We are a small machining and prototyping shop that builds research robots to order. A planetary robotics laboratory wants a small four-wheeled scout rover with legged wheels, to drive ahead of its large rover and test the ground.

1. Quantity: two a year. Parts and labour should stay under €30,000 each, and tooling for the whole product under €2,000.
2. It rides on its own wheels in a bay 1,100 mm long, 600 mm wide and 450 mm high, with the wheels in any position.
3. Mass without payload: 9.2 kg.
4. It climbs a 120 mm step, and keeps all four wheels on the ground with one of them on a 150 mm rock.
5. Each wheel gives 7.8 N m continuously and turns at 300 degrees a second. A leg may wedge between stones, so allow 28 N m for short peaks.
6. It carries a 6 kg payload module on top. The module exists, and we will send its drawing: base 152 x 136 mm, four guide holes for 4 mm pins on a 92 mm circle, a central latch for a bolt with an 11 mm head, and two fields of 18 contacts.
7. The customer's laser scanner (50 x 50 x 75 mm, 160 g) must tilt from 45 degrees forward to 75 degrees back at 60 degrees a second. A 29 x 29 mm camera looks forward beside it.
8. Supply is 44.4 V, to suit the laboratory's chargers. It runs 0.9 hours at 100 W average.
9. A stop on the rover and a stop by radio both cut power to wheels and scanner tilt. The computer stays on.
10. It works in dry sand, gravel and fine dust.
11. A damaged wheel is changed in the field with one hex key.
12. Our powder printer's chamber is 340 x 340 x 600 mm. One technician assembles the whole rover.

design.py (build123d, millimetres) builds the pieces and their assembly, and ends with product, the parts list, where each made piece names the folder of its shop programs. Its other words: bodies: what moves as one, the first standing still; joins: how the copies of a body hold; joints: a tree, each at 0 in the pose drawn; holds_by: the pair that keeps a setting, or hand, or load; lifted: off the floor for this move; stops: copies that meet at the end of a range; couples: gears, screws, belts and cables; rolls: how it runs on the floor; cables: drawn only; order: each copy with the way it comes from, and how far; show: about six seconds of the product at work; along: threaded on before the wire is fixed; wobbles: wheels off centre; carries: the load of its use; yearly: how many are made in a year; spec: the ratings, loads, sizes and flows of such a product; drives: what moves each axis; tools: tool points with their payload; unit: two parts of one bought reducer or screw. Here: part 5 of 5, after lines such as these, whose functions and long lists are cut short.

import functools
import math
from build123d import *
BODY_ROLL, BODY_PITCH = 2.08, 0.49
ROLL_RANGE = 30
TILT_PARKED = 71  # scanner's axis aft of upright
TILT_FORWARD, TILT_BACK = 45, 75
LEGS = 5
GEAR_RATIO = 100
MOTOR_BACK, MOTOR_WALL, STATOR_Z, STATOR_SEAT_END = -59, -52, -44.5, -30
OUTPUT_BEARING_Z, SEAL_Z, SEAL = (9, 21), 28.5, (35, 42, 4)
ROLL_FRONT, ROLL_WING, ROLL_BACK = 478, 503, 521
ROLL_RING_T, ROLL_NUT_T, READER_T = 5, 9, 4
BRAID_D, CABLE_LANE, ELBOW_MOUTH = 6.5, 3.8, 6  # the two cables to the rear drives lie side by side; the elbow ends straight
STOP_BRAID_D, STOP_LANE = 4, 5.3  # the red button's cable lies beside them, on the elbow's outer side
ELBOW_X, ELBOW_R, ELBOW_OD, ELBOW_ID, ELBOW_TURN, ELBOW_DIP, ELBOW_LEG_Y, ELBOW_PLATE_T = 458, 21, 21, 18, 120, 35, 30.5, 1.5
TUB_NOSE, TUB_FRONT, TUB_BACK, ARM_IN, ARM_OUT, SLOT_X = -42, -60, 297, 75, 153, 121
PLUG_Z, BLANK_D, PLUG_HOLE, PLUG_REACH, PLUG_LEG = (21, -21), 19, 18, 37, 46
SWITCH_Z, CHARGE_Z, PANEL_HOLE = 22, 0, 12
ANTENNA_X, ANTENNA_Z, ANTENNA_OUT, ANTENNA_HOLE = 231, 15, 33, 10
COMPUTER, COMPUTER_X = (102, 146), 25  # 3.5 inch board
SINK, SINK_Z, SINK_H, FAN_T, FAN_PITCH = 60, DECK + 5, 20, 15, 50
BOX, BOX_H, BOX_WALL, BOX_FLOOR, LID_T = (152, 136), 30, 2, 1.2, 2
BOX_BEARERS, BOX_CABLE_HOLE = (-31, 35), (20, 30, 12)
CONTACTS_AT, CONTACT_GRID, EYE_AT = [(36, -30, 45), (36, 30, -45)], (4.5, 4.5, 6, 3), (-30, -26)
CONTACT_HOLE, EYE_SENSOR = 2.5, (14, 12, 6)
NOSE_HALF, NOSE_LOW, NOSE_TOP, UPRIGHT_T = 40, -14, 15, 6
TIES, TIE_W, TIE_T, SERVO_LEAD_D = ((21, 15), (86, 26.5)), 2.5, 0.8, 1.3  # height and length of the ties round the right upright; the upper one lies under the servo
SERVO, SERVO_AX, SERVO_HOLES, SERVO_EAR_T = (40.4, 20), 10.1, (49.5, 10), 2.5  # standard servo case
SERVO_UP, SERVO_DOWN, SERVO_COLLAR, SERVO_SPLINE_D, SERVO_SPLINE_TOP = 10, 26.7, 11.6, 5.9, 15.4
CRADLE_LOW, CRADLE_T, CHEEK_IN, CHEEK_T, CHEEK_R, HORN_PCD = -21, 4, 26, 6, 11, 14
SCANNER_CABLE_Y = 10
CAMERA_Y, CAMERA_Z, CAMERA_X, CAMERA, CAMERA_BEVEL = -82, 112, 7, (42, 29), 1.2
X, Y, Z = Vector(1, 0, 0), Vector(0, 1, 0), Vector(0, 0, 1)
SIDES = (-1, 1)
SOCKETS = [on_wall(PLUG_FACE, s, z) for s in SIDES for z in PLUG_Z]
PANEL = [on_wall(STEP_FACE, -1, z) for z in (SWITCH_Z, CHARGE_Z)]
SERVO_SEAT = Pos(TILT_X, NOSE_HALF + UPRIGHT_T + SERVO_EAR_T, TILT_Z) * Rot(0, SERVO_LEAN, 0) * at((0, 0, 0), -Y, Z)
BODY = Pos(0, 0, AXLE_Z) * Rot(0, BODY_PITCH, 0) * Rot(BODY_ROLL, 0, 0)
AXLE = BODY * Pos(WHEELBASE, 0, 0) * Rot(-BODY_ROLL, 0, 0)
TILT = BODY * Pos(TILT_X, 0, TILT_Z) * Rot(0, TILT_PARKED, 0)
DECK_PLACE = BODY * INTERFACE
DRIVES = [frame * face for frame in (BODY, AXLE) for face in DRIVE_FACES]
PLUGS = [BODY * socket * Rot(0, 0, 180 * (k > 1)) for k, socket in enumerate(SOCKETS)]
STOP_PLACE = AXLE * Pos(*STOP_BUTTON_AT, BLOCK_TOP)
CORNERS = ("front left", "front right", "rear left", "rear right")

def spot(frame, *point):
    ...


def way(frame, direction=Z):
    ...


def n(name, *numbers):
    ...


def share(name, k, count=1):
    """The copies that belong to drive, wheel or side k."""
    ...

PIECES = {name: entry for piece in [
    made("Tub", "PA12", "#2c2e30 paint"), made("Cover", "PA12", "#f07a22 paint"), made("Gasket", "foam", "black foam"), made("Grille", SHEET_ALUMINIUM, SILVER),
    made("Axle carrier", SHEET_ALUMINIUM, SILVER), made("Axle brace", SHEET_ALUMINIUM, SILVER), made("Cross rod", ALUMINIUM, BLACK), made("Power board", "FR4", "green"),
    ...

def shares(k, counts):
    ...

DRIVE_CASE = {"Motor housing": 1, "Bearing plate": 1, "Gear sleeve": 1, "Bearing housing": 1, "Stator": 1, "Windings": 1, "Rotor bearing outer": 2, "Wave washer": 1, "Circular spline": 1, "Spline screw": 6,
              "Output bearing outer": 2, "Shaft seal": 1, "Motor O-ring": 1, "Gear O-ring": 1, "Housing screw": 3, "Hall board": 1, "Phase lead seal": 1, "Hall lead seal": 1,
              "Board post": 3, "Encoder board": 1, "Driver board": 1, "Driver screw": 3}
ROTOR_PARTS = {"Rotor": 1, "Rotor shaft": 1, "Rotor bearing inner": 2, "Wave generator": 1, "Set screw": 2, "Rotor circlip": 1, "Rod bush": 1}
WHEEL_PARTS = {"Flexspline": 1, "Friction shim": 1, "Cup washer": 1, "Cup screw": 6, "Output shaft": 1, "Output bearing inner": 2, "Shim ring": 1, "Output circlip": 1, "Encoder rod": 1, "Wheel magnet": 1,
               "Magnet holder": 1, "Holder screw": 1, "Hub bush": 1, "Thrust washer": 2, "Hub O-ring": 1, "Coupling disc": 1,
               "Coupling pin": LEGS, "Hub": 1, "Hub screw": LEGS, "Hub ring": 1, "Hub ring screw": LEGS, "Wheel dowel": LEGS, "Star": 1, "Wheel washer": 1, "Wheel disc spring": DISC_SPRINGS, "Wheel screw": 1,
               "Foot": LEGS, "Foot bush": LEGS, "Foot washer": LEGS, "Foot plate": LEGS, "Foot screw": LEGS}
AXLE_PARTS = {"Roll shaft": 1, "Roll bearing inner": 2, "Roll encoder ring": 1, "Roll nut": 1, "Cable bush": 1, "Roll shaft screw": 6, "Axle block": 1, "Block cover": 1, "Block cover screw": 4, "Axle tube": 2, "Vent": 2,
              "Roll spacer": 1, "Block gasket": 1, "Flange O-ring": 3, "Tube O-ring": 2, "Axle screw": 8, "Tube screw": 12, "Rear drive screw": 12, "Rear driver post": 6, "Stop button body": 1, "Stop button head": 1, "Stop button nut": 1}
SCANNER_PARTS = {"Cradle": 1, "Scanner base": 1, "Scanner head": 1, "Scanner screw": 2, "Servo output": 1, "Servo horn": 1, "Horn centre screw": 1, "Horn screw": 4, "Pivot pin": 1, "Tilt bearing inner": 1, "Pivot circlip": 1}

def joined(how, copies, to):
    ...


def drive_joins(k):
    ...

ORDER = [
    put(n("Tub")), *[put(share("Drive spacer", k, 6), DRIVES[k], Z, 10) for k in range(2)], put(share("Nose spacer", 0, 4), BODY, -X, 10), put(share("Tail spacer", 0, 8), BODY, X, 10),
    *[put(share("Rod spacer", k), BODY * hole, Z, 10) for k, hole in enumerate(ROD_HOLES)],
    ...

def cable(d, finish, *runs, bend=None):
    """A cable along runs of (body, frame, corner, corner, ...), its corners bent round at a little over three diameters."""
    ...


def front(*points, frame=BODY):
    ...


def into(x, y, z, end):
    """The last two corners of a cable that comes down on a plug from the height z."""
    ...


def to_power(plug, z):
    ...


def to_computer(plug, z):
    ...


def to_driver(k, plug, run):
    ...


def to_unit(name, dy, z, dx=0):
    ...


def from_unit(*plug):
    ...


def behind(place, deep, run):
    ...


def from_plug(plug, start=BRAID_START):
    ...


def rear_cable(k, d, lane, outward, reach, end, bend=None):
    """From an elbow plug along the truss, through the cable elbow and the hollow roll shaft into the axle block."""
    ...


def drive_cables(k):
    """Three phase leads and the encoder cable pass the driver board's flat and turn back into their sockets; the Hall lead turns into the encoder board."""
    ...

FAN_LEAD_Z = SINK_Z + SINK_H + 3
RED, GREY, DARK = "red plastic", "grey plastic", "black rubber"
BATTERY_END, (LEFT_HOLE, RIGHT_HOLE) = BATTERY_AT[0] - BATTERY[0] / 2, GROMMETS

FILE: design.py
# Rails. 44.4 V: two 22.2 V 2.1 Ah packs, each with a power lead and a balance and thermistor lead to the battery manager. This joins them in series, balances and guards all twelve cells,
#   and reports charge and temperature to the computer. From there by a 15 A fuse and the main switch; the drivers together are held to 12 A (500 W).
#   The charging socket reaches the manager ahead of the switch, through a 3 A fuse and a diode.
#   Drive rail, 44.4 V 12 A: through the stop relay and a transistor switch in series. One contact of the red button holds the relay, the other the switch and each driver's enable line;
#   the radio stop receiver cuts both. They stay off until the radio's reset key is pressed, which works only if both have dropped out; the computer reads each.
#   The relay closes first, onto a precharge resistor, and opens last, without load. The rail has a bulk capacitor, a suppressor and a 6.3 A fuse for each driver.
#   6 V 3 A (step-down from the drive rail, so that a stop cuts it too): tilt servo, which is on the RS-485 bus and reports its angle.
#   12 V 3 A (step-down ahead of the relay): computer, camera, fan, stop receiver, relay coils, roll encoder; by a 0.75 A resettable fuse the docking sensor and the payload contacts.
#   The computer switches these on once a payload is docked, and speaks to it on a serial port of its own.
#   5 V 1.5 A (from the computer): scanner, inertial unit, wireless module. 6.5 V and 3.3 V (on each driver board): its gate drivers, controller, Hall sensors and wheel encoder.
# Each wheel motor (3.4 A; the driver limits it to 5.5 A, the peak that the gear bears): its own driver board, by three phase leads in a keyed plug. Its Hall sensors commutate it;
#   they plug into the encoder board, which reads the wheel's angle and passes both on by a flat cable.
# Each driver: one cable with the drive rail, the enable line and the RS-485 bus from the power board; the rear ones through the left sockets, the elbow and the hollow roll shaft.
# Red button: a four-core cable of its own, the same way from the upper left socket. Roll encoder and payload interface: the right sockets. The wheels have no brakes.
# Plugs that carry different voltages or signals differ in kind or number of ways; each of the four outside sockets has a key of its own.
CABLES = [
    cable(4, RED, front((BATTERY_END, 108, -4), (106, 108, -4), (106, 60, 4), *to_unit("manager", 20, 4, 10))),
    cable(4, RED, front((BATTERY_END, -108, -4), (106, -108, 4), *to_unit("manager", -20, 4, 10))),
    cable(3, GREY, front((BATTERY_END, 116, -4), (96, 116, -4), (96, 60, 8), *to_unit("manager", 20, 8))),
    cable(3, GREY, front((BATTERY_END, -116, -4), (96, -116, -2), *to_unit("manager", -20, -2))),
    cable(4, RED, front(*from_unit("manager", 0, 12, 10), *to_power("battery", 12))),
    cable(3, GREY, front(*from_unit("manager", 0, -2, -6), *to_computer("manager", -2))),
    cable(2.5, DARK, behind(PANEL[0], 20, 12), front((108, -152, SWITCH_Z), *to_power("main switch", SWITCH_Z))),
    cable(2.5, RED, behind(PANEL[1], 14, 10), front(*to_power("charger", CHARGE_Z - 6))),
    cable(4.5, DARK, front(*to_power("front left", 3)[::-1], (49, -52, 3)), to_driver(0, "supply", 33)),
    cable(4.5, DARK, front(*to_power("front right", 12)[::-1], (65, -70, 12), (65, -45, 32), (65, 52, 32), (0, 52, 32)), to_driver(1, "supply", 33)),
    cable(4.5, DARK, behind(SOCKETS[0], 15, 15), front((150, -124, PLUG_Z[0]), *to_power("rear left", PLUG_Z[0]))),
    cable(4.5, DARK, behind(SOCKETS[1], 15, 15), front((256, -112, 11), (140, -130, 11), *to_power("rear right", 11))),
    cable(4.5, DARK, behind(SOCKETS[2], 15, 15), front((83, 100, 15), *to_power("payload", 15))),
    cable(3.5, GREY, behind(SOCKETS[3], 15, 15), front((256, 112, 11), (77, 108, 11), (77, -60, 7), *to_power("roll encoder", 7))),
    cable(4, DARK, front(*to_power("computer", 39)[::-1], *to_computer("supply", 39))),
    cable(1.6, RED, front((COMPUTER_X, -SINK / 2, FAN_LEAD_Z), (COMPUTER_X, -36, FAN_LEAD_Z), (-10, -36, FAN_LEAD_Z), *to_computer("fan", FAN_LEAD_Z))),
    cable(3, GREY, front(*from_unit("imu", -20, 1, -8), *to_computer("imu", 1))),
    cable(3, GREY, front(*from_unit("wlan", -22, -3), *to_computer("wlan", -3))),
    cable(3, GREY, front(*from_unit("receiver", -14, -7), (77, 70, -7), (77, -62, -7), *to_power("receiver", -7))),
    cable(2.5, DARK, front(*from_unit("wlan", 22, 38), (110, 70, 38), (110, -96, 38), (ANTENNA_X, -92, ANTENNA_Z), (ANTENNA_X, 11 - ARM_OUT, ANTENNA_Z))),
    cable(2.5, DARK, front(*from_unit("receiver", 12, ANTENNA_Z), (ANTENNA_X, 128, ANTENNA_Z), (ANTENNA_X, ARM_OUT - 11, ANTENNA_Z))),
    cable(4, DARK, front((CAMERA_X + CAMERA[0] + 30, CAMERA_Y, CAMERA_Z), (96, CAMERA_Y, CAMERA_Z), (96, -70, 80), (20, -34, 80), (-57, LEFT_HOLE[0], 76), (-57, *LEFT_HOLE), (-28, *LEFT_HOLE),
                         (-6, -52, LEFT_HOLE[1]), *to_computer("camera", LEFT_HOLE[1]))),
    cable(3.5, DARK, ("scanner", TILT, (0, SCANNER_CABLE_Y, CRADLE_LOW + CRADLE_T), (0, SCANNER_CABLE_Y, CRADLE_LOW - 13)),
          front((-70, 14, 70), (-56, 16.5, 46), (-56, 16.5, RIGHT_HOLE[1]), (-29, 16.5, RIGHT_HOLE[1]), *to_computer("scanner", RIGHT_HOLE[1]))),
    cable(SERVO_LEAD_D, DARK, front((SERVO_AX - 1.5, 0, 4 - SERVO_DOWN), (SERVO_AX + 6, 0, 4 - SERVO_DOWN), frame=BODY * SERVO_SEAT),
          front((-46, 71, 148), *into(TUB_FRONT - SERVO_LEAD_D / 2, NOSE_HALF + UPRIGHT_T / 2, 100, 12), (-66, 30, 12), (-60, 20, RIGHT_HOLE[1]),
                (-32, 20, RIGHT_HOLE[1]), (-12, 0, 17), (-12, -58, 17), (44, -66, 14), *to_power("servo", 14))),
    *[rear_cable(k, BRAID_D, side * CABLE_LANE, 0, 0, to_driver(2 + k, "supply", 8), ELBOW_R) for k, side in enumerate(SIDES)],
    rear_cable(2, STOP_BRAID_D, 0, STOP_LANE, -16, ("rear axle", STOP_PLACE, (12, -22, -33), (35, -22, -33), (35, 0, -15), (7.5, 0, -15))),
    cable(3.5, "yellow plastic", behind(SOCKETS[0] * Pos(0, 4.5, 0), 15, 15), front(*to_power("red button", PLUG_Z[0] + 4.5))),
    cable(5, "#77756a braid", from_plug(PLUGS[2]), front((399, 100, 0)), front((*BOX_CABLE_HOLE[:2], -52), (*BOX_CABLE_HOLE[:2], -24), (*CONTACTS_AT[1][:2], -LID_T - 3), frame=DECK_PLACE)),
    cable(2.5, GREY, front(*[(x + 4, y - math.copysign(4, y), z) for (x, y, _), z in zip(sorted(CONTACTS_AT * 2), (-LID_T - 3, -18, -18, -LID_T - 3))], frame=DECK_PLACE)),
    cable(2, GREY, front(*into(*EYE_AT, -20, -LID_T - EYE_SENSOR[2])[::-1], *into(*CONTACTS_AT[0][:2], -20, -LID_T - 3), frame=DECK_PLACE)),
    cable(3.5, "#77756a braid", from_plug(PLUGS[3]), front((410, 90, -28), (460, 90, -28), (460, 10, -28), (ROLL_FRONT - READER_T, 10, -28))),
    *[lead for k in range(4) for lead in drive_cables(k)],
]

product = {
    "name": "Star-wheel scout rover",
    "yearly": 2,
    "pieces": PIECES,
    "bodies": {"front body": n("Tub"),
               "rear axle": shares(0, AXLE_PARTS) + shares(2, DRIVE_CASE) + shares(3, DRIVE_CASE),
               "scanner": shares(0, SCANNER_PARTS),
               **{f"{name} wheel": shares(k, WHEEL_PARTS) for k, name in enumerate(CORNERS)},
               **{f"{name} rotor": shares(k, ROTOR_PARTS) for k, name in enumerate(CORNERS)}},
    "joins": [*[join for k in range(4) for join in drive_joins(k)],
              ["Gasket-1", "Cover-1", "glue"], ["Block gasket-1", "Block cover-1", "glue"], ["Roll seal-1", "Cable elbow-1", "glue"],
              ["Battery pad-1", "Left side member-1", "glue"], ["Battery pad-2", "Right side member-1", "glue"],
              ["Backing plate-1", "Left side member-1", "glue"], ["Backing plate-2", "Right side member-1", "glue"],  # toughened epoxy, on faces kept bare in anodising
              *joined("glue", share("Drive spacer", 0, 12) + share("Nose spacer", 0, 4) + share("Tail spacer", 0, 8) + share("Rod spacer", 0, 2), "Tub-1"),
              *joined("press", share("Anchor insert", 0, 8) + share("Grille insert", 0, 4), "Cover-1"),
              *joined("press", share("Brace nut", 0, 4), "Axle brace-1"), *joined("press", share("Upright dowel", 0, 4), "Nose block-1"), *joined("tie", n("Lower cable tie") + n("Upper cable tie"), "Right upright-1"),
              ["Heat sink-1", "Computer-1", "glue"],  # with heat-conducting adhesive
              *joined("glue", n("Contact block", 1, 2) + n("Docking window") + n("Docking sensor"), "Interface lid-1"), *joined("press", share("Standoff", 0, 8) + share("Short standoff", 0, 8), "Axle carrier-1"),
              *[[f"Latch pin-{k}", f"Latch anchor-{k}", "press"] for k in range(1, 5)],
              *[[f"Elbow plug-{k}", f"Socket-{k}", "press"] for k in range(1, 5)],  # keyed, and held by the plug's own push-pull latch
              ["Servo horn-1", "Servo output-1", "press"],  # on the servo's spline, held by the centre screw
              ["Pivot pin-1", "Cradle-1", "press"], ["Pivot circlip-1", "Pivot pin-1", "snap"],
              *[join for k in (1, 2) for join in ([f"Roll stop pin-{k}", "Roll housing-1", "press"], [f"Roll stop-{k}", f"Roll stop pin-{k}", "press"])],
              ["Cable bush-1", "Roll shaft-1", "press"], ["Cord grip-1", "Cable elbow-1", "press"], ["Tilt bearing outer-1", "Left upright-1", "press"], *joined("press", n("Roll bearing outer", 1, 2), "Roll housing-1")],
    "joints": [{"name": "axle roll", "type": "hinge", "on": "front body", "moves": "rear axle", "at": spot(BODY, ROLL_WING, 0, 0), "axis": way(BODY, X),
                "range": [BODY_ROLL - ROLL_RANGE, BODY_ROLL + ROLL_RANGE], "holds_by": "load", "lifted": True},
               {"name": "scanner tilt", "type": "hinge", "on": "front body", "moves": "scanner", "at": spot(TILT), "axis": way(BODY, Y), "range": [-TILT_FORWARD - TILT_PARKED, TILT_BACK - TILT_PARKED]},
               *[{"name": f"{name} {part}", "type": "hinge", "on": ("front body", "rear axle")[k // 2], "moves": f"{name} {part}", "at": spot(DRIVES[k], 0, 0, z), "axis": way((BODY, AXLE)[k // 2], -Y)}
                 for part, z in (("wheel", OUTPUT_BEARING_Z[1]), ("rotor", STATOR_Z)) for k, name in enumerate(CORNERS)]],
    "stops": [{"joint": "axle roll", "at": BODY_ROLL + s * ROLL_RANGE, "between": ["Roll shaft-1", f"Roll stop-{k + 1}"]} for k, s in enumerate(SIDES)],
    "couples": [{"follows": f"{name} rotor", "drive": f"{name} wheel", "ratio": -GEAR_RATIO, "between": share("Wave generator", k) + share("Flexspline", k), "unit": True} for k, name in enumerate(CORNERS)],
    "drives": [*[{"joint": f"{name} wheel", "by": share("Stator", k) + share("Rotor", k), "rated": 7.8, "peak": 28, "speed": 300, "brake": False} for k, name in enumerate(CORNERS)],
               {"joint": "scanner tilt", "by": ["Servo case-1", "Servo output-1"], "rated": 0.6, "peak": 2, "speed": 60, "brake": False}],
    "tools": [{"on": "Interface lid-1", "at": spot(DECK_PLACE), "payload_kg": 6}],
    "rolls": {"along": [-1, 0, 0], "wheels": [[f"{name} wheel", *share("Foot", k, LEGS)] for k, name in enumerate(CORNERS)], "wobbles": True},
    "carries": [{"on": ["Interface lid-1"], "newtons": 60}],
    "cables": CABLES,
    "order": ORDER,
    "show": [{"move": {"scanner tilt": -TILT_FORWARD - TILT_PARKED}, "seconds": 1}, {"move": {"roll": 700, "scanner tilt": TILT_FORWARD - TILT_PARKED}, "seconds": 3},
             {"move": {"axle roll": 18}, "seconds": 0.7}, {"move": {"axle roll": -14}, "seconds": 0.9}, {"move": {"axle roll": 0, "scanner tilt": 0}, "seconds": 0.7}],
    "spec": {"grams": 9200, "volts": 44.4, "watts": 100, "run_hours": 0.9,  # and what 93 Wh last at that
             "loads": [{"joint": f"{name} wheel", "newton_metres": 7.8} for name in CORNERS]},
}
